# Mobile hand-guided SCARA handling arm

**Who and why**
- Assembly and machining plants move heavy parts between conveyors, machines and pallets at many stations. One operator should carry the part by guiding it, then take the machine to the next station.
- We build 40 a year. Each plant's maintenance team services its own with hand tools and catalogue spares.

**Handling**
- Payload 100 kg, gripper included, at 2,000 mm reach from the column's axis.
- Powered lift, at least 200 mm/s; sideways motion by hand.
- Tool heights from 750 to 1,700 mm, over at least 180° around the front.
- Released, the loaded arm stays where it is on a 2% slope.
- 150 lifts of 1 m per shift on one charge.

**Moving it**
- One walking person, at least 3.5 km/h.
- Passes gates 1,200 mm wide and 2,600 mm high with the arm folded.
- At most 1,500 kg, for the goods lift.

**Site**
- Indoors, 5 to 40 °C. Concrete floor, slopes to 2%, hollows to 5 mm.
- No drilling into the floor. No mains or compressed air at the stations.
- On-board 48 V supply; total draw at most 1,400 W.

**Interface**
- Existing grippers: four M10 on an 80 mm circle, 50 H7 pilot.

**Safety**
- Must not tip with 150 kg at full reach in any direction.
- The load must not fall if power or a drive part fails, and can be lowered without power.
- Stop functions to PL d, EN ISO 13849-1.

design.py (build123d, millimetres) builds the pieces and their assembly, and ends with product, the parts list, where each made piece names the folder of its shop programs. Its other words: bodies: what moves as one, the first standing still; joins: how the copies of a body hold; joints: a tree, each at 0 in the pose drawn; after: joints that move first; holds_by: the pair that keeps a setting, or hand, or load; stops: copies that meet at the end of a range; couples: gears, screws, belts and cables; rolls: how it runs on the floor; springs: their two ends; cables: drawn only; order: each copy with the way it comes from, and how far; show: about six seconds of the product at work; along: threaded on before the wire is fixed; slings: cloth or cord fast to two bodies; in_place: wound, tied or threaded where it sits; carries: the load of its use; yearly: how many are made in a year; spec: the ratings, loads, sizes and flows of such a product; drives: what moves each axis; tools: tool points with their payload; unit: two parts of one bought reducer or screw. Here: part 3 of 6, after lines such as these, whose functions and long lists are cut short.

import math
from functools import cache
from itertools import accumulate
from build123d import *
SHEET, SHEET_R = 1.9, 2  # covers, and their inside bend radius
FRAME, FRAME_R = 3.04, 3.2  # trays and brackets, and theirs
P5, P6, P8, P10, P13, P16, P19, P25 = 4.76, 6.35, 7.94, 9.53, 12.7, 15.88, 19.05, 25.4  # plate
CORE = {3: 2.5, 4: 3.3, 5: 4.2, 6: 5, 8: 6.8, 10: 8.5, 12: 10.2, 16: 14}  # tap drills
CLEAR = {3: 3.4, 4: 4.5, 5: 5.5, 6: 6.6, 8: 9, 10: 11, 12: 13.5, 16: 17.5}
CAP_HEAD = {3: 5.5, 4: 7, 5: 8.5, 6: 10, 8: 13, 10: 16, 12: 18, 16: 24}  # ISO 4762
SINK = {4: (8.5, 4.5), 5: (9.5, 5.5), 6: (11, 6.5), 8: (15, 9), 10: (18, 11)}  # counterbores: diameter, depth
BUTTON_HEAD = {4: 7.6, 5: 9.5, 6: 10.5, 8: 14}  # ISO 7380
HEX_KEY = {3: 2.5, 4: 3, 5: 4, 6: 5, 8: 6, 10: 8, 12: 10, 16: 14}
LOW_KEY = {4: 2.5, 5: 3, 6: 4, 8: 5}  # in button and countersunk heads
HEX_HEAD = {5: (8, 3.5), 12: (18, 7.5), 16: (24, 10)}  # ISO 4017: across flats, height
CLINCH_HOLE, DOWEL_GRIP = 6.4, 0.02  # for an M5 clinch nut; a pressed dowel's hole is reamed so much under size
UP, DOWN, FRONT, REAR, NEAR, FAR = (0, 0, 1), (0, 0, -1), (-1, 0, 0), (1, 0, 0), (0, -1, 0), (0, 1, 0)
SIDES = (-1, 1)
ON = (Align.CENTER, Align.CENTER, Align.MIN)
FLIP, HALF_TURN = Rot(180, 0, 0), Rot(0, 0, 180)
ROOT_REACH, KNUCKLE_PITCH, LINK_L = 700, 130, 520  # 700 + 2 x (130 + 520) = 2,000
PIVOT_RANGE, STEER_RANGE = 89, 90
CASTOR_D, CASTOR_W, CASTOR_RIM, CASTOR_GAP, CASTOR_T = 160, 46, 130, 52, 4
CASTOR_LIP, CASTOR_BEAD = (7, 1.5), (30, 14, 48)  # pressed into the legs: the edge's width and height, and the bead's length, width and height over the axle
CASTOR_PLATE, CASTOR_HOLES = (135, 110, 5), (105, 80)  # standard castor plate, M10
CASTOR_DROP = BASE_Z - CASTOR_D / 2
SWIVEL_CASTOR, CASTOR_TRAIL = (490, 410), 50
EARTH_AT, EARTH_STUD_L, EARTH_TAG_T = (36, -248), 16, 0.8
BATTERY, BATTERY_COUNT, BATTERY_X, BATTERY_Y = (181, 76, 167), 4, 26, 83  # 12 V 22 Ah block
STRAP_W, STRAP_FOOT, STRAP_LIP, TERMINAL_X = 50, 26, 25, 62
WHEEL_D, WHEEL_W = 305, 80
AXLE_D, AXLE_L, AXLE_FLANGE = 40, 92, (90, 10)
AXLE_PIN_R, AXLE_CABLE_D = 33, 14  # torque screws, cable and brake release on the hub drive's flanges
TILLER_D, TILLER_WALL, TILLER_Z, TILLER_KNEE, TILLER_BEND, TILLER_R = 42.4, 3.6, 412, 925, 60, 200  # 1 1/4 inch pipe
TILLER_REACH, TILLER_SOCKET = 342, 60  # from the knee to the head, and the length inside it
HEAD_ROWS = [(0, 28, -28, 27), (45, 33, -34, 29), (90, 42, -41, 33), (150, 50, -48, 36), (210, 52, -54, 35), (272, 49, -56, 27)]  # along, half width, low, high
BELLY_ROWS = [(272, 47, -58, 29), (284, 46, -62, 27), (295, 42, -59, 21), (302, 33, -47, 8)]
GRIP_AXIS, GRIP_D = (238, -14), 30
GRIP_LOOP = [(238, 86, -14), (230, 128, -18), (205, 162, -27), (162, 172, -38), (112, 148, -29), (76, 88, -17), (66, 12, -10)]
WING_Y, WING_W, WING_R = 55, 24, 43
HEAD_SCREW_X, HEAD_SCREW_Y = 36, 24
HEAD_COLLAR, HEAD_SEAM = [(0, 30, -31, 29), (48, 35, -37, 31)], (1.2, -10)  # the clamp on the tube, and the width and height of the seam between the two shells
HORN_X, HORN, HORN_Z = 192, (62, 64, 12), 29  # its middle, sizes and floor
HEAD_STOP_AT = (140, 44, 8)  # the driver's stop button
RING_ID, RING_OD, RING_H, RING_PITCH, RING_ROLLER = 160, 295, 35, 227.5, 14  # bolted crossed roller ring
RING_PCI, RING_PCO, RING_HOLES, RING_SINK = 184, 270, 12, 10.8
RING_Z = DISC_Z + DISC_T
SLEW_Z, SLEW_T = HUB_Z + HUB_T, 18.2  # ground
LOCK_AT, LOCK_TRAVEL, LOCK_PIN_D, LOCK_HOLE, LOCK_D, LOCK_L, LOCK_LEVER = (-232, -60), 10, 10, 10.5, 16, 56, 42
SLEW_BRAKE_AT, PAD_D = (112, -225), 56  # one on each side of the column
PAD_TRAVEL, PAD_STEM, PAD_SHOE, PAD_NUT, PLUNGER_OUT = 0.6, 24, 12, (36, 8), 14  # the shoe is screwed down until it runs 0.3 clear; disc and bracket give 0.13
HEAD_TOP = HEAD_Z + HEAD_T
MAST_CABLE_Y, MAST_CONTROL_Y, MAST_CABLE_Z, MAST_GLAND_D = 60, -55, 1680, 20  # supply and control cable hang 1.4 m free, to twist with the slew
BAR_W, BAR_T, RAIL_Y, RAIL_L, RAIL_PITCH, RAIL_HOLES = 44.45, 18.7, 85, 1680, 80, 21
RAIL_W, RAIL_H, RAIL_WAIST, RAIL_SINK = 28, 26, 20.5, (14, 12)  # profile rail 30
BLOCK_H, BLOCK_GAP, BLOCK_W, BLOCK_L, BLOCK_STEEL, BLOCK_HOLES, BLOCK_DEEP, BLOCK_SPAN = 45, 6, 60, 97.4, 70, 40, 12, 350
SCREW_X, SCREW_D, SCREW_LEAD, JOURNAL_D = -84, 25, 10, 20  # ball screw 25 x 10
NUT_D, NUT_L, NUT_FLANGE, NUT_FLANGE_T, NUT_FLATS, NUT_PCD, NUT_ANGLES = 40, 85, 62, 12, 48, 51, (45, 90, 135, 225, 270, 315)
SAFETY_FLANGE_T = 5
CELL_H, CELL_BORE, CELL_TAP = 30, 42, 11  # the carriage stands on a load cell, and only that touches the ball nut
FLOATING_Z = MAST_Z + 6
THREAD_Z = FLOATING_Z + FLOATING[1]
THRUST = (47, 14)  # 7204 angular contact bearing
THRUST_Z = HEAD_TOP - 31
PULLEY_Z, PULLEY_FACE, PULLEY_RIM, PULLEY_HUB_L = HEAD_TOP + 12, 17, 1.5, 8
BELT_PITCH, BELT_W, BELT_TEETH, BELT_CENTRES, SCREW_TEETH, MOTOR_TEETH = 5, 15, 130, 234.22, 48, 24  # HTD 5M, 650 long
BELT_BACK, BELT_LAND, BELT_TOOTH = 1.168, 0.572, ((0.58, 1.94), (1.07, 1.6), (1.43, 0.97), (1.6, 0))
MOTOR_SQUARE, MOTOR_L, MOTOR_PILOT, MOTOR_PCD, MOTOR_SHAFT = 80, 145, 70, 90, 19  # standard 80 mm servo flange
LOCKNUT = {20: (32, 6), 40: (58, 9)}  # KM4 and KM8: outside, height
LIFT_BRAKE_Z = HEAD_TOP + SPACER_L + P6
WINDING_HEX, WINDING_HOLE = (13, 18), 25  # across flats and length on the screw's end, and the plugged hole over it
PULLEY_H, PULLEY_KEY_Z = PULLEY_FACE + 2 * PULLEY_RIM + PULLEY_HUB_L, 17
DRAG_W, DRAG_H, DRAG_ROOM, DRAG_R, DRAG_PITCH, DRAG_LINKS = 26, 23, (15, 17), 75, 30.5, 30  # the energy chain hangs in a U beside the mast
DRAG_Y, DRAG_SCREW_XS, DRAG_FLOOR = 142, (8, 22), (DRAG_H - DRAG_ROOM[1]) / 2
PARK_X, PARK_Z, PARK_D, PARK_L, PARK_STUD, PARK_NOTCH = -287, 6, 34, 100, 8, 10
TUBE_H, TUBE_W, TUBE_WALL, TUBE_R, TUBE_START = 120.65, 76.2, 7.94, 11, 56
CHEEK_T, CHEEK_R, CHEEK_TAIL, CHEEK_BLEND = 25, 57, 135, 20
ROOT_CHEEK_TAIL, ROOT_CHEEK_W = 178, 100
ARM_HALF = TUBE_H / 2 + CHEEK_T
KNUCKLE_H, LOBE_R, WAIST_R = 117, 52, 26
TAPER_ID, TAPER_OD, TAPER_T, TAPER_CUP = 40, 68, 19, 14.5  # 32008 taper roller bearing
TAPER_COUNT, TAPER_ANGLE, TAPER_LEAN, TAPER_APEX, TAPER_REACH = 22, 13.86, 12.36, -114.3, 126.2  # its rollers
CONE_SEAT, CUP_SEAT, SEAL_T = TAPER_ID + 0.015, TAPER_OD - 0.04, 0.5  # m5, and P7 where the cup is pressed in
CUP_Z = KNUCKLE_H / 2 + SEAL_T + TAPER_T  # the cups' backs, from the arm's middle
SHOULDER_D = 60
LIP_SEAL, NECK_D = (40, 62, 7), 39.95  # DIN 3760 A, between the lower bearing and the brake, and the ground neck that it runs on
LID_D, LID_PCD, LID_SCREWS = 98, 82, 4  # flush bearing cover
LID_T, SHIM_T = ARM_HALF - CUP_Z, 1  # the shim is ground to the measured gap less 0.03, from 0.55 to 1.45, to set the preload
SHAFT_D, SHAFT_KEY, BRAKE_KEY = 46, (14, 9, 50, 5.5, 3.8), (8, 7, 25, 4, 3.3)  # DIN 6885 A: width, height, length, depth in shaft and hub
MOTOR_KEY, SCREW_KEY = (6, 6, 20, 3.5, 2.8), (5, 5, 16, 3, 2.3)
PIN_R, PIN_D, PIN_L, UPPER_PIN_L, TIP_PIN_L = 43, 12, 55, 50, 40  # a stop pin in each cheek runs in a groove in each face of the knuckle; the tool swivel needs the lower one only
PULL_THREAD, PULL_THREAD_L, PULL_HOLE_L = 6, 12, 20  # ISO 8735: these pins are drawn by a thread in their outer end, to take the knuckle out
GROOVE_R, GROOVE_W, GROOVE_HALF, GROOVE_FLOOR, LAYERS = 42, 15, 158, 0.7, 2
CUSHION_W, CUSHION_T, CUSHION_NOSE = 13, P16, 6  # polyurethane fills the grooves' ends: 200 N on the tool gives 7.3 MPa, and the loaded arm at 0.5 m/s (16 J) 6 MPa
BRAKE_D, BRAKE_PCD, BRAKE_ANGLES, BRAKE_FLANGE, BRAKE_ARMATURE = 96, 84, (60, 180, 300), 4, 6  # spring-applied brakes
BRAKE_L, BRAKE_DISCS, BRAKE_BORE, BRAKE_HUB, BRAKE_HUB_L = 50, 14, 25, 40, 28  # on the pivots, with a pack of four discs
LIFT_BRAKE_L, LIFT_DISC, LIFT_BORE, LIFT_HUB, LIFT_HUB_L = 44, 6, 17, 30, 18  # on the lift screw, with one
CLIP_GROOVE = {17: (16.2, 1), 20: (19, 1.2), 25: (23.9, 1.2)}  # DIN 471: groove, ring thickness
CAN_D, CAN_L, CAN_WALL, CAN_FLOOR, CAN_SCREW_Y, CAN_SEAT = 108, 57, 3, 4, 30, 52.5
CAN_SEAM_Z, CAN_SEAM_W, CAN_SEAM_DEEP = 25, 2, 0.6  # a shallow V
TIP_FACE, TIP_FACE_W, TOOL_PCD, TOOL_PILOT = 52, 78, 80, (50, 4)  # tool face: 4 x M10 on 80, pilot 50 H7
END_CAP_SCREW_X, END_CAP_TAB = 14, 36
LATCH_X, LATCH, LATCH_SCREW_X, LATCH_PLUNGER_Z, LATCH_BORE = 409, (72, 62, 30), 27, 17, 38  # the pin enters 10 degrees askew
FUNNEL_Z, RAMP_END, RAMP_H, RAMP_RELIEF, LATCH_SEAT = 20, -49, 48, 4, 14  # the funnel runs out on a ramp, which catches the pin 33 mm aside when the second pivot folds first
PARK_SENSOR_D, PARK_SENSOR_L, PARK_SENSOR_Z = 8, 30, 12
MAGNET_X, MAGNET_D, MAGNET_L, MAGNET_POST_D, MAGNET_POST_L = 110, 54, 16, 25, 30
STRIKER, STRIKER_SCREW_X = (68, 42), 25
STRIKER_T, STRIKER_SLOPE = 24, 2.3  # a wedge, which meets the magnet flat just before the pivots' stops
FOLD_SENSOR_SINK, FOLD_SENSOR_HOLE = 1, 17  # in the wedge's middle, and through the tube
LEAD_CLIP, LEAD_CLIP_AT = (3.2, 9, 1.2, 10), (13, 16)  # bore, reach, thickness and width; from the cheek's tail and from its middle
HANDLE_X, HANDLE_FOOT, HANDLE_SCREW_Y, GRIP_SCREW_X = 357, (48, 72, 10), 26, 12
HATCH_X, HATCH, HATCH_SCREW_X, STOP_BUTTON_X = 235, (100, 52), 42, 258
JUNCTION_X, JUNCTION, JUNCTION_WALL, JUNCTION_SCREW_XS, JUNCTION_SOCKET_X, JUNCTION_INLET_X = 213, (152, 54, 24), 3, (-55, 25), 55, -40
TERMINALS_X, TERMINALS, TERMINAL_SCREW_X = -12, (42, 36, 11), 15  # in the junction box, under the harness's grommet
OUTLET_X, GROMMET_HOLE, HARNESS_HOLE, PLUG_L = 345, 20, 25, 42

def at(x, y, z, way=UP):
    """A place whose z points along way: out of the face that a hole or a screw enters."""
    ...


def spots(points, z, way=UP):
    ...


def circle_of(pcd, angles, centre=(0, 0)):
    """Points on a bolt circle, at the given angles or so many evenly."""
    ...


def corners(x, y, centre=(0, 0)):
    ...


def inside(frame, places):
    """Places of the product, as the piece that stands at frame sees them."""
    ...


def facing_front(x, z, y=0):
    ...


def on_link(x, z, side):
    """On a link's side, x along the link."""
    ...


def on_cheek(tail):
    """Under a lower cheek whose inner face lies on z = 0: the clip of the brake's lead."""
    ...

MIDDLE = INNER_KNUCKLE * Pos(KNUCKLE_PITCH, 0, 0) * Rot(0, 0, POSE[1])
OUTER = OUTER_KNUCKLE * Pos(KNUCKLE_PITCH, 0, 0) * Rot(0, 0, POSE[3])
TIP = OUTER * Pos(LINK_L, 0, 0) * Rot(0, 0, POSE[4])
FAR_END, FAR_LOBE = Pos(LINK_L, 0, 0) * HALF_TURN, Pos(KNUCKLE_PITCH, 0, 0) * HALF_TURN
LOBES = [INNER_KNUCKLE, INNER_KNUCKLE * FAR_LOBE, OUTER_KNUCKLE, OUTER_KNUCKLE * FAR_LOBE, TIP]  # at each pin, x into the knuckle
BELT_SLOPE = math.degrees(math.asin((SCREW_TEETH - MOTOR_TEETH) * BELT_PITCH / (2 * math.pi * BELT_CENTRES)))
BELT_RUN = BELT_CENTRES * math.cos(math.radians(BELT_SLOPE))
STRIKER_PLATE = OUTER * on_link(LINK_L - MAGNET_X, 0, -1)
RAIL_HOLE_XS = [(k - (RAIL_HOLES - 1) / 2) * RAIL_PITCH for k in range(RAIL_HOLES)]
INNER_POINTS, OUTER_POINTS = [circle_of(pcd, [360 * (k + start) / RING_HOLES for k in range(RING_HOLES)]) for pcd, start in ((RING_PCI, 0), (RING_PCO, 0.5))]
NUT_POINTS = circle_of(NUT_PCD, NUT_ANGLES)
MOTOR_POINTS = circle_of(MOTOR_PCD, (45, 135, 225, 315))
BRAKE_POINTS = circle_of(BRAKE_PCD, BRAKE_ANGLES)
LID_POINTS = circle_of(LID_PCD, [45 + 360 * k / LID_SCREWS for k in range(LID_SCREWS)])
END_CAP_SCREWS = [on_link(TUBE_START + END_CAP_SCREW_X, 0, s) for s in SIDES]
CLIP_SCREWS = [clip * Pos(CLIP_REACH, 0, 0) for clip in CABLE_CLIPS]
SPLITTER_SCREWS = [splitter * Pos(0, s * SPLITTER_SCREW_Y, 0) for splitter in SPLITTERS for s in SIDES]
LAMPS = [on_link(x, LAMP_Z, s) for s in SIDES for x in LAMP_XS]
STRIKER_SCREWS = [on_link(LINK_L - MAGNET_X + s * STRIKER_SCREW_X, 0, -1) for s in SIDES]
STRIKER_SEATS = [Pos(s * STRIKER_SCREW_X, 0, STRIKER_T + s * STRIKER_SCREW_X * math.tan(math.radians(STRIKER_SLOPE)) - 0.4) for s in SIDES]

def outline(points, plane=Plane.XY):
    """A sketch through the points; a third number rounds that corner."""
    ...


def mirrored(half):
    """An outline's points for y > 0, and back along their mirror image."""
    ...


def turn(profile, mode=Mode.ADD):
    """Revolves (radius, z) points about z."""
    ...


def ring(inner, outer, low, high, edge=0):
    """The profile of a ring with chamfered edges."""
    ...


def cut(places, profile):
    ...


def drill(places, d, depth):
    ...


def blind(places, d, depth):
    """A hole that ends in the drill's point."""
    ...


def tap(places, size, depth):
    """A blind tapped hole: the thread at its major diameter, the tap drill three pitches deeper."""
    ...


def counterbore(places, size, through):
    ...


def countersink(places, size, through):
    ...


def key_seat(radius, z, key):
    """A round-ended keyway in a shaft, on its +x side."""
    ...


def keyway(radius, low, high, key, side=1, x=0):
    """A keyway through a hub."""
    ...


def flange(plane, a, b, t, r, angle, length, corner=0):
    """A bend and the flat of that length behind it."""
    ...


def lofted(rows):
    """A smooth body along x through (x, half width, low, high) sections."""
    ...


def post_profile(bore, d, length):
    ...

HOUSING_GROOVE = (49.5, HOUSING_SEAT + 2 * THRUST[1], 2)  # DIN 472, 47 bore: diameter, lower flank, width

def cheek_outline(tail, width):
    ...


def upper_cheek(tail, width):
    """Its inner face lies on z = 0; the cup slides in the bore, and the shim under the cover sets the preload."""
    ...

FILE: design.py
def lower_cheek(tail, width):
    """Its inner face lies on z = 0; the cup stands on a shoulder, the lip seal sits in that, and the brake is screwed under it."""
    with BuildPart() as cheek:
        extrude(cheek_outline(tail, width), amount=-CHEEK_T)
        floor, r = LID_T - CHEEK_T, LIP_SEAL[1] / 2
        turn([(0, 0), (CUP_SEAT / 2 + 0.5, 0), (CUP_SEAT / 2, -0.5), (CUP_SEAT / 2, floor), (r, floor), (r, 0.5 - CHEEK_T), (r + 0.5, -CHEEK_T), (0, -CHEEK_T)], Mode.SUBTRACT)
        drill(spots(BRAKE_POINTS, 0), 5, CHEEK_T)
        drill(spots([(PIN_R, 0)], 0), PIN_D - DOWEL_GRIP, CHEEK_T)
        tap([on_cheek(tail) * Pos(LEAD_CLIP[1], 0, 0)], 4, 9)
    return cheek.part


def make_upper_cheek():
    return upper_cheek(CHEEK_TAIL, TUBE_W)


def make_lower_cheek():
    return lower_cheek(CHEEK_TAIL, TUBE_W)


def make_upper_root_cheek():
    return upper_cheek(ROOT_CHEEK_TAIL, ROOT_CHEEK_W)


def make_lower_root_cheek():
    return lower_cheek(ROOT_CHEEK_TAIL, ROOT_CHEEK_W)


def link_tube():
    with BuildPart() as tube:
        with BuildSketch(Plane.YZ.offset(TUBE_START)):
            RectangleRounded(TUBE_W, TUBE_H, TUBE_R)
            RectangleRounded(TUBE_W - 2 * TUBE_WALL, TUBE_H - 2 * TUBE_WALL, TUBE_R - TUBE_WALL, mode=Mode.SUBTRACT)
        extrude(amount=LINK_L - 2 * TUBE_START)
        drill([end * p for end in (Pos(), FAR_END) for p in END_CAP_SCREWS], CLEAR[5], TUBE_WALL)
    return tube.part


def make_middle_tube():
    with BuildPart() as tube:
        add(link_tube())
        drill([on_link(LATCH_X + s * LATCH_SCREW_X, PARK_Z, 1) for s in SIDES], 6, TUBE_WALL)
        drill([on_link(MAGNET_X, 0, -1)], 8, TUBE_WALL)
        drill(inside(MIDDLE, CLIP_SCREWS[1:3]), 5, TUBE_WALL)
        drill(inside(MIDDLE, SPLITTER_SCREWS[2:]), 4, TUBE_WALL)
    return tube.part


def make_outer_tube():
    top, bottom = TUBE_H / 2, -TUBE_H / 2
    with BuildPart() as tube:
        add(link_tube())
        drill(LAMPS, 8, TUBE_WALL)
        drill(STRIKER_SCREWS, 5, TUBE_WALL)
        drill(inside(OUTER, [STRIKER_PLATE]), FOLD_SENSOR_HOLE, TUBE_WALL)
        drill(spots([(HANDLE_X, s * HANDLE_SCREW_Y) for s in SIDES], top), 6, TUBE_WALL + 1)
        drill(spots([(HATCH_X + s * HATCH_SCREW_X, 0) for s in SIDES], top), 4, TUBE_WALL)
        drill(spots([(STOP_BUTTON_X, 0)], top), 25, TUBE_WALL)
        drill(spots([(JUNCTION_X + x, 0) for x in JUNCTION_SCREW_XS], bottom, DOWN), 5, TUBE_WALL)
        drill(spots([(JUNCTION_X + TERMINALS_X, 0)], bottom, DOWN), HARNESS_HOLE, TUBE_WALL)
        drill(spots([(OUTLET_X, 0)], bottom, DOWN), GROMMET_HOLE, TUBE_WALL)
    return tube.part


def make_tube_cap():
    """Closes a link's end; two tabs take the side screws."""
    face, half, h = Plane(facing_front(FRAME, 0)), TUBE_W / 2 - TUBE_WALL, TUBE_H / 2 - TUBE_WALL - 0.5
    y, tab = half - FRAME - FRAME_R, END_CAP_TAB / 2
    edge = [(half - 0.5, -h, 4), (half - 0.5, -tab - 4), (y - 2, -tab - 4), (y - 2, -tab), (y, -tab), (y, tab), (y - 2, tab), (y - 2, tab + 4), (half - 0.5, tab + 4), (half - 0.5, h, 4)]
    with BuildPart() as cap:
        extrude(outline([*edge, *[(-p[0], -p[1], *p[2:]) for p in edge]], face), amount=FRAME, dir=FRONT)
        for s in SIDES:
            flange(face, (s * y, -s * tab), (s * y, s * tab), FRAME, FRAME_R, -90, END_CAP_SCREW_X + 2, 3)
        drill([at(END_CAP_SCREW_X, s * half, 0, (0, s, 0)) for s in SIDES], CLINCH_HOLE, FRAME)
    return cap.part


def groove_outline(x, side):
    with BuildSketch() as groove:
        SlotArc(CenterArc((x, 0), GROOVE_R, 90 + 90 * side - GROOVE_HALF, 2 * GROOVE_HALF), GROOVE_W)
    return groove.sketch


def groove_depth(layers):
    return round(layers * CUSHION_T + GROOVE_FLOOR, 1)


def lobe_features(x, side, faces, layers):
    """Shaft bore, keyway and stop grooves of a lobe at x; side points into the knuckle."""
    h, r = KNUCKLE_H / 2, SHAFT_D / 2
    cut([Pos(x, 0, 0)], [(0, -h), (r + 0.5, -h), (r, 0.5 - h), (r, h - 0.5), (r + 0.5, h), (0, h)])
    keyway(r, -h, h, SHAFT_KEY, side, x)
    for face in faces:
        extrude(Pos(0, 0, face * h) * groove_outline(x, side), amount=groove_depth(layers), dir=(0, 0, -face), mode=Mode.SUBTRACT)


def make_stop_cushion():
    """The pin meets its hollow nose on the x axis; its round foot is bonded into the groove's end."""
    sweep = GROOVE_HALF - PIVOT_RANGE
    with BuildPart() as cushion:
        revolve(outline(ring(2 * GROOVE_R - CUSHION_W, 2 * GROOVE_R + CUSHION_W, 0, CUSHION_T), Plane.XZ.rotated((0, 0, CUSHION_NOSE))), Axis.Z, sweep - CUSHION_NOSE)
        with Locations(*circle_of(2 * GROOVE_R, [sweep])):
            Cylinder(GROOVE_W / 2 - 0.05, CUSHION_T, align=ON)
        drill(spots([(PIN_R, 0)], CUSHION_T), PIN_D, CUSHION_T)
    return cushion.part


def cushion_places(faces, layers):
    """In a lobe: face by face and from the groove's floor outward, one for each end of the swing."""
    floor = KNUCKLE_H / 2 - groove_depth(layers)
    return [Pos(0, 0, face * (floor + (k + 0.5) * CUSHION_T)) * turn * Pos(0, 0, -CUSHION_T / 2) * Rot(0, 0, 180 + PIVOT_RANGE) for face in faces for k in range(layers) for turn in (FLIP, Rot())]


KNUCKLE_STOPS, TIP_STOPS = (SIDES, LAYERS), (SIDES[:1], 1)
CUSHIONS = [[lobe * place for place in cushion_places(*(TIP_STOPS if lobe is TIP else KNUCKLE_STOPS))] for lobe in LOBES]


def knuckle_outline():
    with BuildSketch() as sketch:
        with Locations((0, 0), (KNUCKLE_PITCH, 0)):
            Circle(LOBE_R)
        rise = math.sqrt((LOBE_R + WAIST_R) ** 2 - (KNUCKLE_PITCH / 2) ** 2)
        share = LOBE_R / (LOBE_R + WAIST_R)
        with Locations((KNUCKLE_PITCH / 2, 0)):
            Rectangle(KNUCKLE_PITCH * (1 - share), 2 * rise * share)
        with Locations((KNUCKLE_PITCH / 2, -rise), (KNUCKLE_PITCH / 2, rise)):
            Circle(WAIST_R, mode=Mode.SUBTRACT)
    return sketch.sketch


def make_knuckle():
    with BuildPart() as knuckle:
        extrude(knuckle_outline(), amount=KNUCKLE_H / 2, both=True)
        lobe_features(0, 1, *KNUCKLE_STOPS)
        lobe_features(KNUCKLE_PITCH, -1, *KNUCKLE_STOPS)
    return knuckle.part


def tip_outline():
    corner = (TIP_FACE, TIP_FACE_W / 2)
    angle = math.atan2(corner[1], corner[0]) + math.acos(LOBE_R / math.hypot(*corner))
    x, y = LOBE_R * math.cos(angle), LOBE_R * math.sin(angle)
    with BuildSketch() as sketch:
        with BuildLine():
            ThreePointArc((x, y), (-LOBE_R, 0), (x, -y))
            Polyline((x, -y), (corner[0], -corner[1]), corner, (x, y))
        make_face()
        fillet(sketch.vertices().group_by(Axis.X)[-1], 3)
    return sketch.sketch


def make_tip_housing():
    with BuildPart() as housing:
        extrude(tip_outline(), amount=KNUCKLE_H / 2, both=True)
        lobe_features(0, 1, *TIP_STOPS)
        drill([at(TIP_FACE, 0, 0, REAR)], *TOOL_PILOT)
        tap([at(TIP_FACE, y, z, REAR) for y, z in circle_of(TOOL_PCD, (45, 135, 225, 315))], 10, 20)
    return housing.part


ROTOR_SEAT = ARM_HALF + BRAKE_FLANGE
SHAFT_GROOVE = (CLIP_GROOVE[BRAKE_BORE][0], -ROTOR_SEAT - BRAKE_HUB_L - 1.3, 1.3)
SHAFT_END, JOURNAL_END = ROTOR_SEAT + BRAKE_HUB_L + 4, CUP_Z - 0.5
SHAFT_PROFILE = [(BRAKE_BORE / 2 - 0.5, -SHAFT_END), (BRAKE_BORE / 2 - 0.01, 0.5 - SHAFT_END), (BRAKE_BORE / 2 - 0.01, -ROTOR_SEAT), (NECK_D / 2 - 1, -ROTOR_SEAT), (NECK_D / 2, 2 - ROTOR_SEAT),
                 (NECK_D / 2, -JOURNAL_END), (CONE_SEAT / 2, -JOURNAL_END), (CONE_SEAT / 2, -KNUCKLE_H / 2), (SHAFT_D / 2 - 0.5, -KNUCKLE_H / 2), (SHAFT_D / 2 - 0.01, 0.5 - KNUCKLE_H / 2),
                 (SHAFT_D / 2 - 0.01, KNUCKLE_H / 2), (CONE_SEAT / 2, KNUCKLE_H / 2), (CONE_SEAT / 2, JOURNAL_END - 1), (TAPER_ID / 2 - 1, JOURNAL_END)]
BRAKE_KEY_Z = -ROTOR_SEAT - BRAKE_HUB_L / 2


def make_pivot_shaft():
    d, low, width = SHAFT_GROOVE
    with BuildPart() as shaft:
        turn([(0, -SHAFT_END), *SHAFT_PROFILE, (0, JOURNAL_END)])
        turn(ring(d, BRAKE_BORE + 1, low, low + width), Mode.SUBTRACT)
        key_seat(SHAFT_D / 2, 0, SHAFT_KEY)
        key_seat(BRAKE_BORE / 2, BRAKE_KEY_Z, BRAKE_KEY)
    return shaft.part


LID_RELIEF = (SHOULDER_D - 2, 1.5)


def make_bearing_cover():
    with BuildPart() as cover:
        Cylinder(LID_D / 2, LID_T, align=ON)
        drill([at(0, 0, 0, DOWN)], *LID_RELIEF)
        countersink(spots(LID_POINTS, LID_T), 5, LID_T)
    return cover.part


def make_preload_shim():
    with BuildPart() as shim:
        turn(ring(TAPER_OD + 2, LID_D - 1, 0, SHIM_T))
        drill(spots(LID_POINTS, SHIM_T), CLEAR[5], SHIM_T)
    return shim.part


def make_brake_can():
    """Its open end lies toward the brake's mounting face at z = 0."""
    r, screws = CAN_D / 2, [(0, s * CAN_SCREW_Y) for s in SIDES]
    with BuildPart() as can:
        turn([(r - CAN_WALL, 0.5), (r, 0.5), (r, CAN_L - 2.5), (r - 2.5, CAN_L), (0, CAN_L), (0, CAN_L - CAN_FLOOR), (r - CAN_WALL, CAN_L - CAN_FLOOR)])
        turn([(r - CAN_SEAM_DEEP, CAN_SEAM_Z), (r, CAN_SEAM_Z - CAN_SEAM_W / 2), (r, CAN_SEAM_Z + CAN_SEAM_W / 2)], Mode.SUBTRACT)
        with Locations(*spots(screws, BRAKE_L)):
            Cylinder(8, CAN_L - CAN_FLOOR - BRAKE_L, align=ON)
        drill(spots(screws, CAN_L), SINK[4][0], CAN_L - CAN_SEAT)
        drill(spots(screws, CAN_L), CLEAR[4], CAN_L)
        with Locations((r, 0, 0)):  # the lead's notch
            Box(12, 8, 10, align=ON, mode=Mode.SUBTRACT)
    return can.part


def latch_outline():
    w, h = LATCH[0] / 2, LATCH[1] / 2
    return outline(mirrored([(RAMP_END, 12, 3), (-16, h, 3), (16, h, 3), (w, 12, 3)]))


RAMP_X = FUNNEL_Z - LATCH[2] - LATCH_BORE / 2  # where the funnel leaves the block's face
RELIEF_X = 1 - LATCH[0] / 2  # the ramp overhangs the tube cap's screw


def make_latch_block():
    r, screws = LATCH_BORE / 2, spots([(s * LATCH_SCREW_X, 0) for s in SIDES], RAMP_H)
    with BuildPart() as latch:
        extrude(latch_outline(), amount=RAMP_H)
        block((RAMP_X, LATCH[0]), (-LATCH[1], LATCH[1]), (LATCH[2], RAMP_H), Mode.SUBTRACT)
        block((RAMP_END, RELIEF_X), (-LATCH[1], LATCH[1]), (0, RAMP_RELIEF), Mode.SUBTRACT)
        turn([(0, 0), (r, 0), (r, FUNNEL_Z), (r + RAMP_H - FUNNEL_Z, RAMP_H), (0, RAMP_H)], Mode.SUBTRACT)
        drill(screws, CLEAR[6], RAMP_H)
        drill(screws, SINK[6][0], RAMP_H - LATCH_SEAT)
        drill([at(0, LATCH[1] / 2, LATCH_PLUNGER_Z, FAR)], 10, LATCH[1] / 2)
        drill([at(0, -LATCH[1] / 2, PARK_SENSOR_Z, NEAR)], PARK_SENSOR_D, LATCH[1] / 2)  # M8 x 1
    return latch.part


def make_magnet_post():
    with BuildPart() as post:
        turn(post_profile(CLEAR[8], MAGNET_POST_D, MAGNET_POST_L))
    return post.part


def make_striker_plate():
    with BuildPart() as plate:
        with BuildSketch():
            RectangleRounded(*STRIKER, 4)
        extrude(amount=P25)
        split(bisect_by=Plane(Pos(0, 0, STRIKER_T) * Rot(0, -STRIKER_SLOPE, 0)), keep=Keep.BOTTOM)
        countersink(STRIKER_SEATS, 5, P25)
        drill([Pos(0, 0, P25)], PARK_SENSOR_D, P25)  # M8 x 1
    return plate.part


def make_hatch_plate():
    with BuildPart() as plate:
        with BuildSketch():
            RectangleRounded(*HATCH, 4)
        extrude(amount=SHEET)
        drill(spots([(s * HATCH_SCREW_X, 0) for s in SIDES], SHEET), CLEAR[4], SHEET)
        drill(spots([(STOP_BUTTON_X - HATCH_X, 0)], SHEET), 16.2, SHEET)  # 16 mm panel button
    return plate.part


def make_handle_foot():
    with BuildPart() as foot:
        with BuildSketch():
            RectangleRounded(*HANDLE_FOOT[:2], 8)
        extrude(amount=HANDLE_FOOT[2])
        counterbore(spots([(0, s * HANDLE_SCREW_Y) for s in SIDES], HANDLE_FOOT[2]), 6, HANDLE_FOOT[2])
        countersink(spots([(s * GRIP_SCREW_X, 0) for s in SIDES], 0, DOWN), 5, HANDLE_FOOT[2])
    return foot.part


def make_junction_box():
    """Open toward the link at z = 0."""
    (l, w, h), t = JUNCTION, JUNCTION_WALL
    screws = [(x, 0) for x in JUNCTION_SCREW_XS]
    with BuildPart() as box:
        extrude(outline([(-l / 2, 0), (l / 2, 0), (l / 2, h - 8), (l / 2 - 6, h), (-l / 2, h)], Plane.XZ), amount=w / 2, both=True)
        extrude(outline([(t - l / 2, 0), (l / 2 - t, 0), (l / 2 - t, h - 9), (l / 2 - 7.5, h - t), (t - l / 2, h - t)], Plane.XZ), amount=w / 2 - t, both=True, mode=Mode.SUBTRACT)
        with Locations(*spots(screws, 0)):
            Cylinder(7.5, h - t, align=ON)
        counterbore(spots(screws, h), 5, h)
        drill(spots([(JUNCTION_SOCKET_X, 0)], h), 16.3, t)  # M12 panel socket, M16 body
        drill(spots([(JUNCTION_INLET_X, 0)], h), 7, t)  # a brake's lead
        drill(spots([(TERMINALS_X + s * TERMINAL_SCREW_X, 0) for s in SIDES], h), CLEAR[4], t)
    return box.part


# ================================================================ standard parts
def hexagon(flats, low, high, mode=Mode.ADD, centre=(0, 0)):
    extrude(outline(circle_of(flats / math.cos(math.radians(30)), 6, centre), Plane.XY.offset(low)), amount=high - low, mode=mode)


def block(x, y, z, mode=Mode.ADD):
    """A box between two values on each axis."""
    add(Solid.make_box(x[1] - x[0], y[1] - y[0], z[1] - z[0], Plane(origin=(x[0], y[0], z[0]))), mode=mode)


def rod(*steps):
    """The profile of a solid round through (diameter, from, to) steps."""
    return [(0, steps[0][1]), *[(d / 2, z) for d, low, high in steps for z in (low, high)], (0, steps[-1][2])]


@cache
def make_screw(standard, d, length):
    shank = [(0, -length), (d / 2 - 0.6, -length), (d / 2, 0.6 - length)]
    with BuildPart() as screw:
        if standard == "ISO4762":
            turn([*shank, (d / 2, 0), (CAP_HEAD[d] / 2, 0), (CAP_HEAD[d] / 2, 0.9 * d), (CAP_HEAD[d] / 2 - 0.1 * d, d), (0, d)])
            hexagon(HEX_KEY[d], 0.45 * d, d, Mode.SUBTRACT)
        elif standard == "ISO7380":
            r, h = BUTTON_HEAD[d] / 2, 0.55 * d
            with BuildSketch(Plane.XZ):
                with BuildLine():
                    Polyline((0.4 * d, h), (0, h), *shank, (d / 2, 0), (r, 0), (r, 0.15 * h))
                    RadiusArc((r, 0.15 * h), (0.4 * d, h), -1.1 * d)
                make_face()
            revolve(axis=Axis.Z)
            hexagon(LOW_KEY[d], 0.4 * h, h, Mode.SUBTRACT)
        elif standard == "ISO10642":
            turn([*shank, (d / 2, -0.62 * d), (1.12 * d, 0), (0, 0)])
            hexagon(LOW_KEY[d], -0.44 * d, 0, Mode.SUBTRACT)
        else:
            flats, h = HEX_HEAD[d]
            hexagon(flats, 0, h)
            turn([(0, 0), (flats, 0), (flats, h - 0.58 * flats / 2), (flats / 2, h), (0, h)], Mode.INTERSECT)
            turn([*shank, (d / 2, 0), (0, 0)])
    return screw.part


@cache
def make_ring(bore, outside, height):
    """A washer, a spacer or a ball bearing's ring."""
    with BuildPart() as part:
        turn(ring(bore, outside, 0, height))
    return part.part


@cache
def make_dowel(d, length):
    with BuildPart() as pin:
        Cylinder(d / 2, length, align=ON)
        chamfer(pin.edges().filter_by(GeomType.CIRCLE), 0.1 * d)
    return pin.part


@cache
def make_pull_dowel(d, length):
    with BuildPart() as pin:
        add(make_dowel(d, length))
        tap([FLIP], PULL_THREAD, PULL_THREAD_L)
        blind([FLIP], CORE[PULL_THREAD], PULL_HOLE_L)
    return pin.part


@cache
def make_thin_nut(d, flats, height):
    with BuildPart() as nut:
        hexagon(flats, 0, height)
        drill([Pos(0, 0, height)], d, height)
    return nut.part


def make_nylon_nut():
    """M5."""
    with BuildPart() as nut:
        hexagon(8, 0, 4.7)
        turn([(0, 4.7), (3.75, 4.7), (3.2, 6.2), (0, 6.2)])
        drill([Pos(0, 0, 6.2)], 5, 6.2)
    return nut.part


def make_stud(d, length):
    with BuildPart() as stud:
        turn([(0, 0), (d / 2, 0), (d / 2, length - 0.6), (d / 2 - 0.6, length), (0, length)])
    return stud.part


def make_locknut(d):
    outside, height = LOCKNUT[d]
    with BuildPart() as nut:
        turn([(d / 2, 0), (0.42 * outside, 0), (outside / 2, 0.25 * height), (outside / 2, height), (d / 2, height)])
        with PolarLocations(outside / 2, 4):
            Box(4.5, 0.11 * outside, height, align=ON, mode=Mode.SUBTRACT)
    return nut.part


def make_key(key):
    """Its middle lies on the z axis's +x side, as in a seat at x = 0."""
    with BuildPart() as part:
        with BuildSketch(Plane(origin=(0, 0, 0), x_dir=UP, z_dir=REAR)):
            SlotOverall(key[2], key[0])
        extrude(amount=key[1])
    return part.part


@cache
def make_shaft_circlip(d):
    groove, thickness = CLIP_GROOVE[d]
    r = groove / 2
    with BuildPart() as clip:
        with BuildSketch():
            with Locations((-0.5, 0)):
                Circle(r + 1.9)
            Rectangle(r + 3.4, 10, align=(Align.MIN, Align.CENTER))
            Circle(r, mode=Mode.SUBTRACT)
            Rectangle(d, 3.3, align=(Align.MIN, Align.CENTER), mode=Mode.SUBTRACT)
            with Locations((r + 1.4, -3.3), (r + 1.4, 3.3)):
                Circle(0.85, mode=Mode.SUBTRACT)
        extrude(amount=thickness)
    return clip.part


def make_bore_circlip():
    r = HOUSING_GROOVE[0] / 2
    with BuildPart() as clip:
        with BuildSketch():
            Circle(r)
            with Locations((0.6, 0)):
                Circle(r - 3.8, mode=Mode.SUBTRACT)
            with Locations((r - 6.4, 0)):
                Rectangle(4, 18, align=(Align.MIN, Align.CENTER))
            Rectangle(r, 7.3, align=(Align.MIN, Align.CENTER), mode=Mode.SUBTRACT)
            with Locations((r - 4, -6.3), (r - 4, 6.3)):
                Circle(1.25, mode=Mode.SUBTRACT)
        extrude(amount=1.75)
    return clip.part


def make_clinch_nut():
    with BuildPart() as nut:
        turn([(2.5, -0.9), (3.2, -0.9), (3.2, 0), (4.35, 0), (4.35, 2), (2.5, 2)])
    return nut.part


def make_gland():
    with BuildPart() as gland:
        turn([(0, -8), (8, -8), (8, 0), (7.6, 0), (7.6, 5.5), (10.6, 5.5), (10.6, 19), (7.6, 25), (0, 25)])
        hexagon(19, 0, 3.5)
        drill([Pos(0, 0, 25)], 10.2, 33)
    return gland.part


def make_supply_gland():
    with BuildPart() as gland:
        turn([(0, -8), (MAST_GLAND_D / 2, -8), (MAST_GLAND_D / 2, 0), (10.6, 0), (10.6, 7.5), (12, 7.5), (12, 19), (7.7, 27), (0, 27)])
        hexagon(25, 0, 6.5)
        hexagon(25, 7.5, 17)
        drill([Pos(0, 0, 27)], 13, 35)
    return gland.part


def make_earth_tag():
    with BuildPart() as tag:
        turn(ring(5.3, 9.5, 0, EARTH_TAG_T))
        block((3.5, 7), (-1.7, 1.7), (0, EARTH_TAG_T))
        with Locations(at(6.5, 0, 2, REAR)):
            Cylinder(2, 4.8, align=ON)
        drill([at(11.3, 0, 2, REAR)], 2.4, 4)
    return tag.part


def make_grommet(hole, wall):
    with BuildPart() as grommet:
        r = hole / 2
        turn([(r - 3, -wall - 2), (r, -wall - 2), (r + 1, -wall), (r, -wall), (r, 0), (r + 2.5, 0), (r + 2.5, 2, 0.9), (r - 3, 2)])
    return grommet.part


def make_cable_clip(bore, reach, t, width, screw):
    r = bore / 2
    with BuildPart() as clip:
        with BuildSketch(Plane.XZ):
            with Locations((0, r + t)):
                Circle(r + t)
            Rectangle(reach + width / 2, t, align=(Align.MIN, Align.MIN))
            with Locations((0, r + t)):
                Circle(r, mode=Mode.SUBTRACT)
        extrude(amount=width / 2, both=True)
        drill([Pos(reach, 0, t)], screw + 0.3, t)
    return clip.part


@cache
def make_buffer(d, height):
    """A rubber or polyurethane stop on an M8 stud."""
    with BuildPart() as buffer:
        turn([(0, -16), (4, -16), (4, 0), (d / 2, 0), (d / 2, height, 2), (0, height)])
    return buffer.part


def make_hole_plug():
    """Its six fingers spring out behind the sheet."""
    r, barb = WINDING_HOLE / 2 - 0.05, WINDING_HOLE / 2 + 0.45
    with BuildPart() as plug:
        turn([(0, 0), (r - 1.3, 0), (r - 1.3, -9.5), (r - 0.5, -9.5), (barb, -3.8), (r, -SHEET), (r, 0), (r + 2.5, 0), (r + 2.5, 1.2), (0, 1.5)])
        with Locations((0, 0, -0.8)):
            with PolarLocations(r, 6):
                Box(6, 2.3, 9, align=(Align.CENTER, Align.CENTER, Align.MAX), mode=Mode.SUBTRACT)
    return plug.part


# ================================================================ bearings, guides and the lift drive
def make_taper_cup():
    slope = math.tan(math.radians(TAPER_ANGLE))
    with BuildPart() as cup:
        turn([(0.04 - TAPER_APEX * slope, 0), (TAPER_OD / 2, 0, 1), (TAPER_OD / 2, TAPER_CUP), (0.04 + (TAPER_CUP - TAPER_APEX) * slope, TAPER_CUP)])
    return cup.part


def make_taper_cone():
    half = math.radians(TAPER_ANGLE - TAPER_LEAN)  # a roller's own taper
    slope, length, low, high = math.tan(math.radians(TAPER_LEAN) - half), 0.68 * TAPER_T, 0.13 * TAPER_T, 0.81 * TAPER_T
    small, large = [(z - TAPER_APEX) * slope + 0.05 for z in (low, high)]
    with BuildPart() as cone:
        turn([(TAPER_ID / 2, 0), (small + 0.8, 0), (small + 0.8, low), (small, low), (large, high), (large + 2.3, high), (large + 2.3, TAPER_T), (TAPER_ID / 2, TAPER_T, 1)])
        with Locations(*[Rot(0, 0, 360 * k / TAPER_COUNT) * Pos(0, 0, TAPER_APEX) * Rot(0, TAPER_LEAN, 0) * Pos(0, 0, TAPER_REACH) for k in range(TAPER_COUNT)]):
            Cone((TAPER_REACH - length / 2) * math.tan(half), (TAPER_REACH + length / 2) * math.tan(half), length)
    return cone.part


def make_seal_ring():
    """A dished steel ring, clamped on the cone's back; its lip runs just clear of the cup."""
    lip, r = TAPER_CUP + 0.2, TAPER_OD / 2 - 0.5
    with BuildPart() as seal:
        turn([(TAPER_ID / 2 + 0.1, TAPER_T), (r - 2, TAPER_T), (r - SEAL_T, lip), (r, lip), (r - 1.6, TAPER_T + SEAL_T), (TAPER_ID / 2 + 0.1, TAPER_T + SEAL_T)])
    return seal.part


def make_lip_seal():
    """Its back lies on z = 0, and its lip, drawn free, faces the bearing's grease."""
    (d, outside, w), grip = LIP_SEAL, 0.1
    r, rim = d / 2, outside / 2 + grip
    with BuildPart() as seal:
        turn([(r + 1.5, 0), (rim, 0), (rim, w - 0.7), (rim - 0.8, w), (rim - 3, w), (rim - 3, 2), (r + 2, 2), (r + 2.4, w - 0.4), (r + 1.4, w - 0.4), (r - 0.3, w - 2), (r + 1.4, 2)])
    return seal.part


def roller_track(gap):
    r, reach, middle = RING_PITCH / 2 + gap, 0.707 * RING_ROLLER, RING_H / 2
    return [(r, RING_H), (r, middle + reach), (r + reach, middle), (r, middle - reach), (r, 0)]


def make_slewing_outer():
    with BuildPart() as outer:
        turn([*roller_track(0.1), (RING_OD / 2, 0, 1.5), (RING_OD / 2, RING_H, 1.5)])
        places = spots(OUTER_POINTS, RING_H)
        drill(places, CLEAR[10], RING_H)
        drill(places, 17.5, RING_SINK)
    return outer.part


def make_slewing_inner():
    with BuildPart() as inner:
        turn([*roller_track(0), (RING_ID / 2, 0), (RING_ID / 2, RING_H)])
        places = spots(INNER_POINTS, 0, DOWN)
        drill(places, CLEAR[10], RING_H)
        drill(places, 17.5, RING_SINK)
    return inner.part


def rail_section(play):
    w, waist, h = RAIL_W / 2 + play, RAIL_WAIST / 2 + play, RAIL_H
    half = [(w, -play), (w, 0.45 * h), (waist, 0.58 * h), (waist, 0.68 * h), (w, 0.8 * h), (w, h + play)]
    return outline([*half, *[(-y, z) for y, z in half[::-1]]], Plane.YZ)


def make_rail():
    with BuildPart() as rail:
        extrude(rail_section(0), amount=RAIL_L / 2, both=True)
        places = [Pos(x, 0, RAIL_H) for x in RAIL_HOLE_XS]
        drill(places, CLEAR[8], RAIL_H)
        drill(places, *RAIL_SINK)
    return rail.part


BLOCK_TAPS = [Pos(x, y, BLOCK_H) for x, y in corners(BLOCK_HOLES / 2, BLOCK_HOLES / 2)]


def make_rail_block():
    with BuildPart() as runner:
        with Locations((0, 0, BLOCK_GAP)):
            Box(BLOCK_STEEL, BLOCK_W, BLOCK_H - BLOCK_GAP, align=ON)
            Box(BLOCK_L, BLOCK_W - 2, BLOCK_H - BLOCK_GAP - 2, align=ON)  # end caps and seals
        extrude(rail_section(0.05), amount=BLOCK_L, both=True, mode=Mode.SUBTRACT)
        drill(BLOCK_TAPS, 8, BLOCK_DEEP)
    return runner.part


LOCKNUT_Z, SCREW_CLIP_Z = THRUST_Z + 2 * THRUST[1], LIFT_BRAKE_Z + BRAKE_FLANGE + LIFT_HUB_L
SCREW_KEY_ZS = (PULLEY_Z + PULLEY_KEY_Z, SCREW_CLIP_Z - LIFT_HUB_L / 2)


def make_ball_screw():
    with BuildPart() as screw:
        turn(rod((JOURNAL_D, FLOATING_Z - 4, THREAD_Z), (SCREW_D, THREAD_Z, THRUST_Z), (JOURNAL_D, THRUST_Z, PULLEY_Z), (LIFT_BORE, PULLEY_Z, SCREW_CLIP_Z + 4)))
        hexagon(WINDING_HEX[0], SCREW_CLIP_Z + 4, SCREW_CLIP_Z + 4 + WINDING_HEX[1])
        turn(ring(CLIP_GROOVE[JOURNAL_D][0], SCREW_D, FLOATING_Z - 1.3, FLOATING_Z), Mode.SUBTRACT)
        turn(ring(CLIP_GROOVE[LIFT_BORE][0], SCREW_D, SCREW_CLIP_Z, SCREW_CLIP_Z + 1.1), Mode.SUBTRACT)
        for z in SCREW_KEY_ZS:
            key_seat(LIFT_BORE / 2, z, SCREW_KEY)
    return screw.part


def flanged_nut(flange_t, *steps):
    with BuildPart() as nut:
        turn(rod(*steps))
        Box(NUT_FLATS, NUT_FLANGE, 2 * NUT_L, mode=Mode.INTERSECT)
        drill(spots(NUT_POINTS, 0), CLEAR[6], flange_t)
        drill([Pos(0, 0, NUT_L)], SCREW_D + 0.4, 2 * NUT_L)
    return nut.part


def make_ball_nut():
    return flanged_nut(NUT_FLANGE_T, (NUT_FLANGE, -NUT_FLANGE_T, 0), (NUT_D, 0, NUT_L - NUT_FLANGE_T))


def make_safety_nut():
    """It runs clear of the thread, and takes the load if the balls fail."""
    return flanged_nut(SAFETY_FLANGE_T, (36, -25, -SAFETY_FLANGE_T), (NUT_FLANGE, -SAFETY_FLANGE_T, 0))


CELL_TAPS = [*spots(NUT_POINTS, 0, DOWN), *spots(NUT_POINTS, CELL_H)]


def make_load_cell():
    """It has the ball nut's flange on both faces, and centres on the nut with its lower end only."""
    with BuildPart() as cell:
        turn([(NUT_D / 2 + 0.01, 0), (NUT_FLANGE / 2, 0), (NUT_FLANGE / 2, CELL_H), (CELL_BORE / 2, CELL_H), (CELL_BORE / 2, 9), (NUT_D / 2 + 0.01, 8)])
        turn(ring(NUT_FLANGE - 3, NUT_FLANGE, CELL_TAP + 2, CELL_H - CELL_TAP - 2), Mode.SUBTRACT)
        Box(NUT_FLATS, NUT_FLANGE, 2 * CELL_H, mode=Mode.INTERSECT)
        drill(CELL_TAPS, 6, CELL_TAP)
    return cell.part


def make_chain_end():
    with BuildPart() as link:
        Box(DRAG_PITCH, DRAG_W, DRAG_H, align=(Align.MIN, Align.CENTER, Align.MIN))
        with Locations((0, 0, DRAG_FLOOR)):
            Box(DRAG_PITCH, DRAG_ROOM[0], DRAG_H, align=(Align.MIN, Align.CENTER, Align.MIN), mode=Mode.SUBTRACT)
        drill(spots([(x, 0) for x in DRAG_SCREW_XS], DRAG_FLOOR), CLEAR[4], DRAG_FLOOR)
    return link.part

def make_pulley(teeth, bore, hub, key):
    """HTD 5M, flanged, hub upward, with a set screw over the key."""
    r, top = teeth * BELT_PITCH / (2 * math.pi) - BELT_LAND, PULLEY_H - PULLEY_HUB_L
    with BuildPart() as pulley:
        with BuildSketch(Plane.XY.offset(PULLEY_RIM)):
            Circle(r)
            with PolarLocations(r - 0.5, teeth):
                Circle(1.7, mode=Mode.SUBTRACT)
        extrude(amount=PULLEY_FACE)
        turn(rod((2 * r + 5, 0, PULLEY_RIM)))
        turn(rod((2 * r + 5, top - PULLEY_RIM, top), (hub, top, PULLEY_H)))
        drill([Pos(0, 0, PULLEY_H)], bore, PULLEY_H)
        keyway(bore / 2, 0, PULLEY_H, key)
        drill([at(hub / 2, 0, PULLEY_H - PULLEY_HUB_L / 2, REAR)], 5, hub / 2)
    return pulley.part


def make_set_screw():
    with BuildPart() as screw:
        turn([(0, -5), (1.9, -5), (2.5, -4.4), (2.5, 0), (0, 0)])
        hexagon(2.5, -2, 0, Mode.SUBTRACT)
    return screw.part


def on_belt(s, h):
    """The point s along the belt, clockwise from where it leaves the screw's pulley, and h outside its pitch line."""
    large, small, a = SCREW_TEETH * BELT_PITCH / (2 * math.pi), MOTOR_TEETH * BELT_PITCH / (2 * math.pi), math.radians(BELT_SLOPE)
    wrap = small * (math.pi - 2 * a)
    if s < BELT_RUN:
        return (large + h) * math.sin(a) + s * math.cos(a), (large + h) * math.cos(a) - s * math.sin(a)
    if s < BELT_RUN + wrap:
        t = math.pi / 2 - a - (s - BELT_RUN) / small
        return BELT_CENTRES + (small + h) * math.cos(t), (small + h) * math.sin(t)
    s -= BELT_RUN + wrap
    if s < BELT_RUN:
        return BELT_CENTRES + (small + h) * math.sin(a) - s * math.cos(a), -(small + h) * math.cos(a) - s * math.sin(a)
    t = a - math.pi / 2 - (s - BELT_RUN) / large
    return (large + h) * math.cos(t), (large + h) * math.sin(t)


def make_belt():
    tooth = [(side * u, -BELT_LAND - depth) for side in SIDES for u, depth in BELT_TOOTH[::side]]
    first, second = on_belt(0, BELT_BACK), on_belt(BELT_RUN, BELT_BACK)
    with BuildPart() as belt:
        with BuildSketch():
            with BuildLine():
                Line(first, second)
                ThreePointArc(second, (BELT_CENTRES + math.dist(second, (BELT_CENTRES, 0)), 0), (second[0], -second[1]))
                Line((second[0], -second[1]), (first[0], -first[1]))
                ThreePointArc((first[0], -first[1]), (-math.hypot(*first), 0), first)
            make_face()
            add(outline([on_belt((k + 0.5) * BELT_PITCH + u, h) for k in range(BELT_TEETH) for u, h in tooth]), mode=Mode.SUBTRACT)
        extrude(amount=BELT_W)
    return belt.part


MOTOR_TAPS = spots(MOTOR_POINTS, 0)


def make_motor_stator():
    with BuildPart() as motor:
        with BuildSketch():
            RectangleRounded(MOTOR_SQUARE, MOTOR_SQUARE, 6)
        extrude(amount=35 - MOTOR_L)
        turn(rod((MOTOR_SQUARE - 8, -MOTOR_L, 35 - MOTOR_L)))  # the encoder's cover
        turn(rod((MOTOR_PILOT, 0, 3)))
        drill([Pos(0, 0, 3)], 20.2, MOTOR_L - 30)
        drill(MOTOR_TAPS, 6, 12)
        for y in (-15, 15):  # power and encoder sockets
            drill([at(0, y, -MOTOR_L, DOWN)], 14, 8)
    return motor.part


def make_motor_rotor():
    with BuildPart() as rotor:
        turn(rod((20, 33 - MOTOR_L, PULLEY_Z - HEAD_TOP), (MOTOR_SHAFT, PULLEY_Z - HEAD_TOP, PULLEY_Z - HEAD_TOP + PULLEY_H)))
        key_seat(MOTOR_SHAFT / 2, PULLEY_Z - HEAD_TOP + PULLEY_KEY_Z, MOTOR_KEY)
    return rotor.part


# ================================================================ brakes
BRAKE_SLEEVE, AIR_GAP = 8, 0.2
BRAKE_TAPS = [Pos(0, s * CAN_SCREW_Y, BRAKE_L) for s in SIDES]
RELEASE_POINTS = [(s * CAN_SCREW_Y, 0) for s in SIDES]  # two M5 screws draw a pivot brake's armature off by hand


def brake_body(length, discs, hub):
    coil = BRAKE_FLANGE + discs + BRAKE_ARMATURE + AIR_GAP
    with BuildPart() as body:
        turn(ring(hub + 1, BRAKE_D, 0, BRAKE_FLANGE))
        turn(ring(hub + 1, BRAKE_D, coil, length))
        with Locations(*BRAKE_POINTS):
            Cylinder(BRAKE_SLEEVE / 2, coil, align=ON)
        counterbore(spots(BRAKE_POINTS, length), 5, length)
    return body.part


def make_brake_body():
    with BuildPart() as body:
        add(brake_body(BRAKE_L, BRAKE_DISCS, BRAKE_HUB))
        drill(spots(RELEASE_POINTS, BRAKE_L), CLEAR[5], BRAKE_L - BRAKE_FLANGE - BRAKE_DISCS)
        drill(BRAKE_TAPS, 4, 11)
    return body.part


def make_lift_brake_body():
    return brake_body(LIFT_BRAKE_L, LIFT_DISC, LIFT_HUB)


def make_brake_armature(discs, hub, release=()):
    top = BRAKE_FLANGE + discs + BRAKE_ARMATURE
    with BuildPart() as plate:
        turn(ring(hub + 1, BRAKE_D - 1, BRAKE_FLANGE + discs, top))
        drill(spots(BRAKE_POINTS, top), BRAKE_SLEEVE + 0.4, top)
        if release:
            drill(spots(release, top), 5, top)
    return plate.part


def make_brake_rotor(discs, bore, hub, length, key):
    with BuildPart() as rotor:
        turn(ring(bore, BRAKE_PCD - BRAKE_SLEEVE - 2, BRAKE_FLANGE, BRAKE_FLANGE + discs))
        turn(ring(bore, hub, BRAKE_FLANGE, BRAKE_FLANGE + length))
        keyway(bore / 2, 0, BRAKE_L, key)
    return rotor.part


PLUNGER_TOP, SHOE_Z = 20 - PAD_TRAVEL, RING_Z - SLEW_Z
PAD_THREAD = (PAD_STEM, 35, 1.5)  # size, length and pitch


def make_pad_brake():
    roof = PLUNGER_TOP + PAD_TRAVEL
    with BuildPart() as body:
        turn([(PAD_D / 2 + 0.05, 0), (BRAKE_D / 2, 0), (BRAKE_D / 2, BRAKE_L), (0, BRAKE_L), (0, roof), (PAD_D / 2 + 0.05, roof)])
        counterbore(spots(BRAKE_POINTS, BRAKE_L), 5, BRAKE_L)
        drill(BRAKE_TAPS, 4, 11)
    return body.part


def make_brake_pad():
    """A shoe with two flats, on a thread in the plunger."""
    with BuildPart() as pad:
        turn(rod((PAD_D, 0, PAD_SHOE), (PAD_STEM, PAD_SHOE, PAD_SHOE + PAD_THREAD[1])))
        with Locations(*[(s * PAD_D / 2, 0, PAD_SHOE / 2) for s in SIDES]):
            Box(6, PAD_D, PAD_SHOE, align=ON, mode=Mode.SUBTRACT)
    return pad.part


def make_lock_body():
    with BuildPart() as body:
        turn(ring(LOCK_PIN_D + 0.1, LOCK_D, 0, LOCK_L))
    return body.part


def make_lock_pin():
    low = LOCK_L + LOCK_TRAVEL
    with BuildPart() as pin:
        turn(rod((LOCK_PIN_D, 0, low), (LOCK_D, low, low + 9)))
        extrude(outline([(0, low + 1), (0, low + 8), (-LOCK_LEVER, low + 12, 2), (-LOCK_LEVER, low + 7, 2)], Plane.YZ), amount=4, both=True)
    return pin.part


# ================================================================ wheels and tiller head
def castor_plate():
    with BuildSketch() as plate:
        RectangleRounded(*CASTOR_PLATE[:2], 10)
    extrude(plate.sketch, amount=-CASTOR_PLATE[2])
    drill(spots(corners(CASTOR_HOLES[0] / 2, CASTOR_HOLES[1] / 2), 0), CLEAR[10], CASTOR_PLATE[2])


def castor_legs(points, trail):
    """Two legs, and the axle bolt through them."""
    for s in SIDES:
        extrude(outline(points, Plane.XZ.offset(s * (CASTOR_GAP + CASTOR_T) / 2)), amount=CASTOR_T / 2, both=True)
    half = CASTOR_GAP / 2 + CASTOR_T
    with BuildPart(mode=Mode.PRIVATE) as bolt:
        turn(rod((12, -half, half)))
        hexagon(18, half, half + 8)
        hexagon(18, -half - 8, -half)
    add(Pos(trail, 0, -CASTOR_DROP) * Rot(90, 0, 0) * bolt.part)


def make_fixed_castor():
    top, low, side = -CASTOR_PLATE[2], -CASTOR_DROP - 42, CASTOR_GAP / 2 + CASTOR_T
    leg = [(-60, top), (-42, -55, 40), (-42, low, 40), (42, low, 40), (42, -55, 40), (60, top)]
    (lip, rise), (length, width, height) = CASTOR_LIP, CASTOR_BEAD
    with BuildPart() as bracket:
        castor_plate()
        castor_legs(leg, 0)
        for s in SIDES:
            with BuildSketch(Plane.XZ.offset(s * (side + rise / 2))):
                add(outline(leg))
                add(outline([(x - math.copysign(lip, x), z + lip * (z == low), *[r - lip for r in radius]) for x, z, *radius in leg]), mode=Mode.SUBTRACT)
                with Locations((0, height - CASTOR_DROP)):
                    SlotOverall(length, width, rotation=90)
            extrude(amount=rise / 2, both=True)
    return bracket.part


def make_swivel_plate():
    with BuildPart() as plate:
        castor_plate()
        turn(rod((84, -CASTOR_PLATE[2] - 12, -CASTOR_PLATE[2])))
    return plate.part


def make_swivel_fork():
    top, low = -CASTOR_PLATE[2] - 12, -CASTOR_DROP - 26
    with BuildPart() as fork:
        turn(rod((96, top - 8, top)))
        castor_legs([(-36, top - 8), (CASTOR_TRAIL - 26, low, 20), (CASTOR_TRAIL + 26, low, 20), (CASTOR_TRAIL + 26, -75, 30), (36, top - 8)], CASTOR_TRAIL)
    return fork.part


def make_castor_wheel():
    r, hub, rim = CASTOR_RIM / 2, CASTOR_GAP / 2 - 0.1, CASTOR_W / 2
    with BuildPart() as wheel:
        turn(mirrored([(6.05, hub), (22, hub), (24, 8, 3), (r - 9, 8, 3), (r - 7, rim), (r, rim), (r, 6), (r + 3, 6)]))  # the rib keys the tyre
    return wheel.part


def make_castor_tyre():
    with BuildPart() as tyre:
        turn(mirrored([(CASTOR_RIM / 2 + 3, 6), (CASTOR_RIM / 2, 6), (CASTOR_RIM / 2, CASTOR_W / 2), (CASTOR_D / 2, CASTOR_W / 2, 5)]))
    return tyre.part


AXLE_TAPS, TORQUE_TAPS = [[at(0, y, s * AXLE_L / 2, (0, 0, s)) for s in SIDES] for y in (0, -AXLE_PIN_R)]


def make_hub_axle():
    (d, t), half = AXLE_FLANGE, AXLE_L / 2
    with BuildPart() as axle:
        turn(rod((d, -half, t - half), (AXLE_D, t - half, half - t), (d, half - t, half)))
        drill(AXLE_TAPS, 16, 28)
        drill(TORQUE_TAPS, 8, t)
        drill([at(AXLE_PIN_R, 0, -half, DOWN)], 12, 6)  # the cable's entry
        hexagon(6, -half, 6 - half, Mode.SUBTRACT, (-AXLE_PIN_R, 0))  # a quarter turn here frees the parking brake
    return axle.part


def make_hub_wheel():
    r, half, recess, floor = WHEEL_D / 2, WHEEL_W / 2, AXLE_FLANGE[0] / 2 + 0.5, AXLE_L / 2 - AXLE_FLANGE[1] - 0.5
    with BuildPart() as wheel:
        turn(mirrored([(AXLE_D / 2 + 0.05, floor), (recess, floor), (recess, half + 4), (50, half + 4), (92, half - 4), (100, half - 4), (100, half), (r, half, 22)]))
    return wheel.part


HEAD_TAP = at(HEAD_SCREW_X, HEAD_SCREW_Y, 0, FAR)


def make_tiller_head():
    x, z = GRIP_AXIS
    with BuildPart() as head:
        add(lofted(HEAD_ROWS))
        with BuildPart(mode=Mode.SUBTRACT):  # the seam
            block((HEAD_COLLAR[-1][0], HEAD_ROWS[-1][0]), (-WING_Y, WING_Y), (HEAD_SEAM[1], HEAD_SEAM[1] + HEAD_SEAM[0]))
            add(lofted([(u, half - 1, low, high) for u, half, low, high in HEAD_ROWS]), mode=Mode.SUBTRACT)
        add(lofted(HEAD_COLLAR))
        for s in SIDES:
            with BuildLine() as loop:
                Spline(*[(u, s * v, w) for u, v, w in GRIP_LOOP], tangents=[(0, s, 0), (0, -s, 0)])
            with BuildSketch(Plane(origin=loop.line @ 0, z_dir=(0, s, 0))) as section:
                Circle(GRIP_D / 2)
            sweep(section.sketch, path=loop.line)
        with Locations(at(x, 0, z, FAR)):
            Cylinder(GRIP_D / 2, 2 * GRIP_LOOP[0][1])
        drill([at(0, 0, 0, FRONT)], TILLER_D + 0.3, TILLER_SOCKET)
        drill([HEAD_TAP * Pos(0, 0, 15)], 15, 15)
        drill([HEAD_TAP], 8, 2 * HEAD_SCREW_Y + 12)
        extrude(horn_outline(), amount=HORN[2], mode=Mode.SUBTRACT)
        drill([at(*HEAD_STOP_AT, FAR) * Pos(0, 0, 15)], 16, 15)
    return head.part


def horn_outline():
    with BuildSketch(Plane.XY.offset(HORN_Z)) as sketch:
        with Locations((HORN_X, 0)):
            RectangleRounded(*HORN[:2], 10)
    return sketch.sketch


def make_horn_button():
    with BuildPart() as button:
        extrude(horn_outline(), amount=HORN[2])
        fillet(button.edges().group_by(Axis.Z)[-1], 4)
    return button.part


def make_tiller_stop():
    with BuildPart() as button:
        turn(rod((16, 0, 14)))
        add(make_stop_head())
    return button.part


def make_throttle_wing():
    with BuildPart() as wing:
        extrude(outline([(-WING_R - 20, -8, 9), (-WING_R, 26, 20), (0, WING_R, 40), (WING_R - 8, 26, 14), (20, -20, 18), (-20, -20, 8)], Plane.XZ), amount=WING_W / 2, both=True)
        drill([at(0, WING_W / 2, 0, FAR)], GRIP_D, WING_W)
    return wing.part


def make_belly_button():
    with BuildPart() as button:
        add(lofted(BELLY_ROWS))
    return button.part


# ================================================================ electrics
def make_battery():
    l, w, h = BATTERY
    with BuildPart() as battery:
        Box(l, w, h, align=ON)
        chamfer(battery.edges().group_by(Axis.Z)[-1], 2)
        for s in SIDES:
            with Locations((s * TERMINAL_X, 0, h - 14)):
                Box(24, 30, 14, align=ON, mode=Mode.SUBTRACT)
                Cylinder(6, 8, align=ON)  # a terminal
    return battery.part
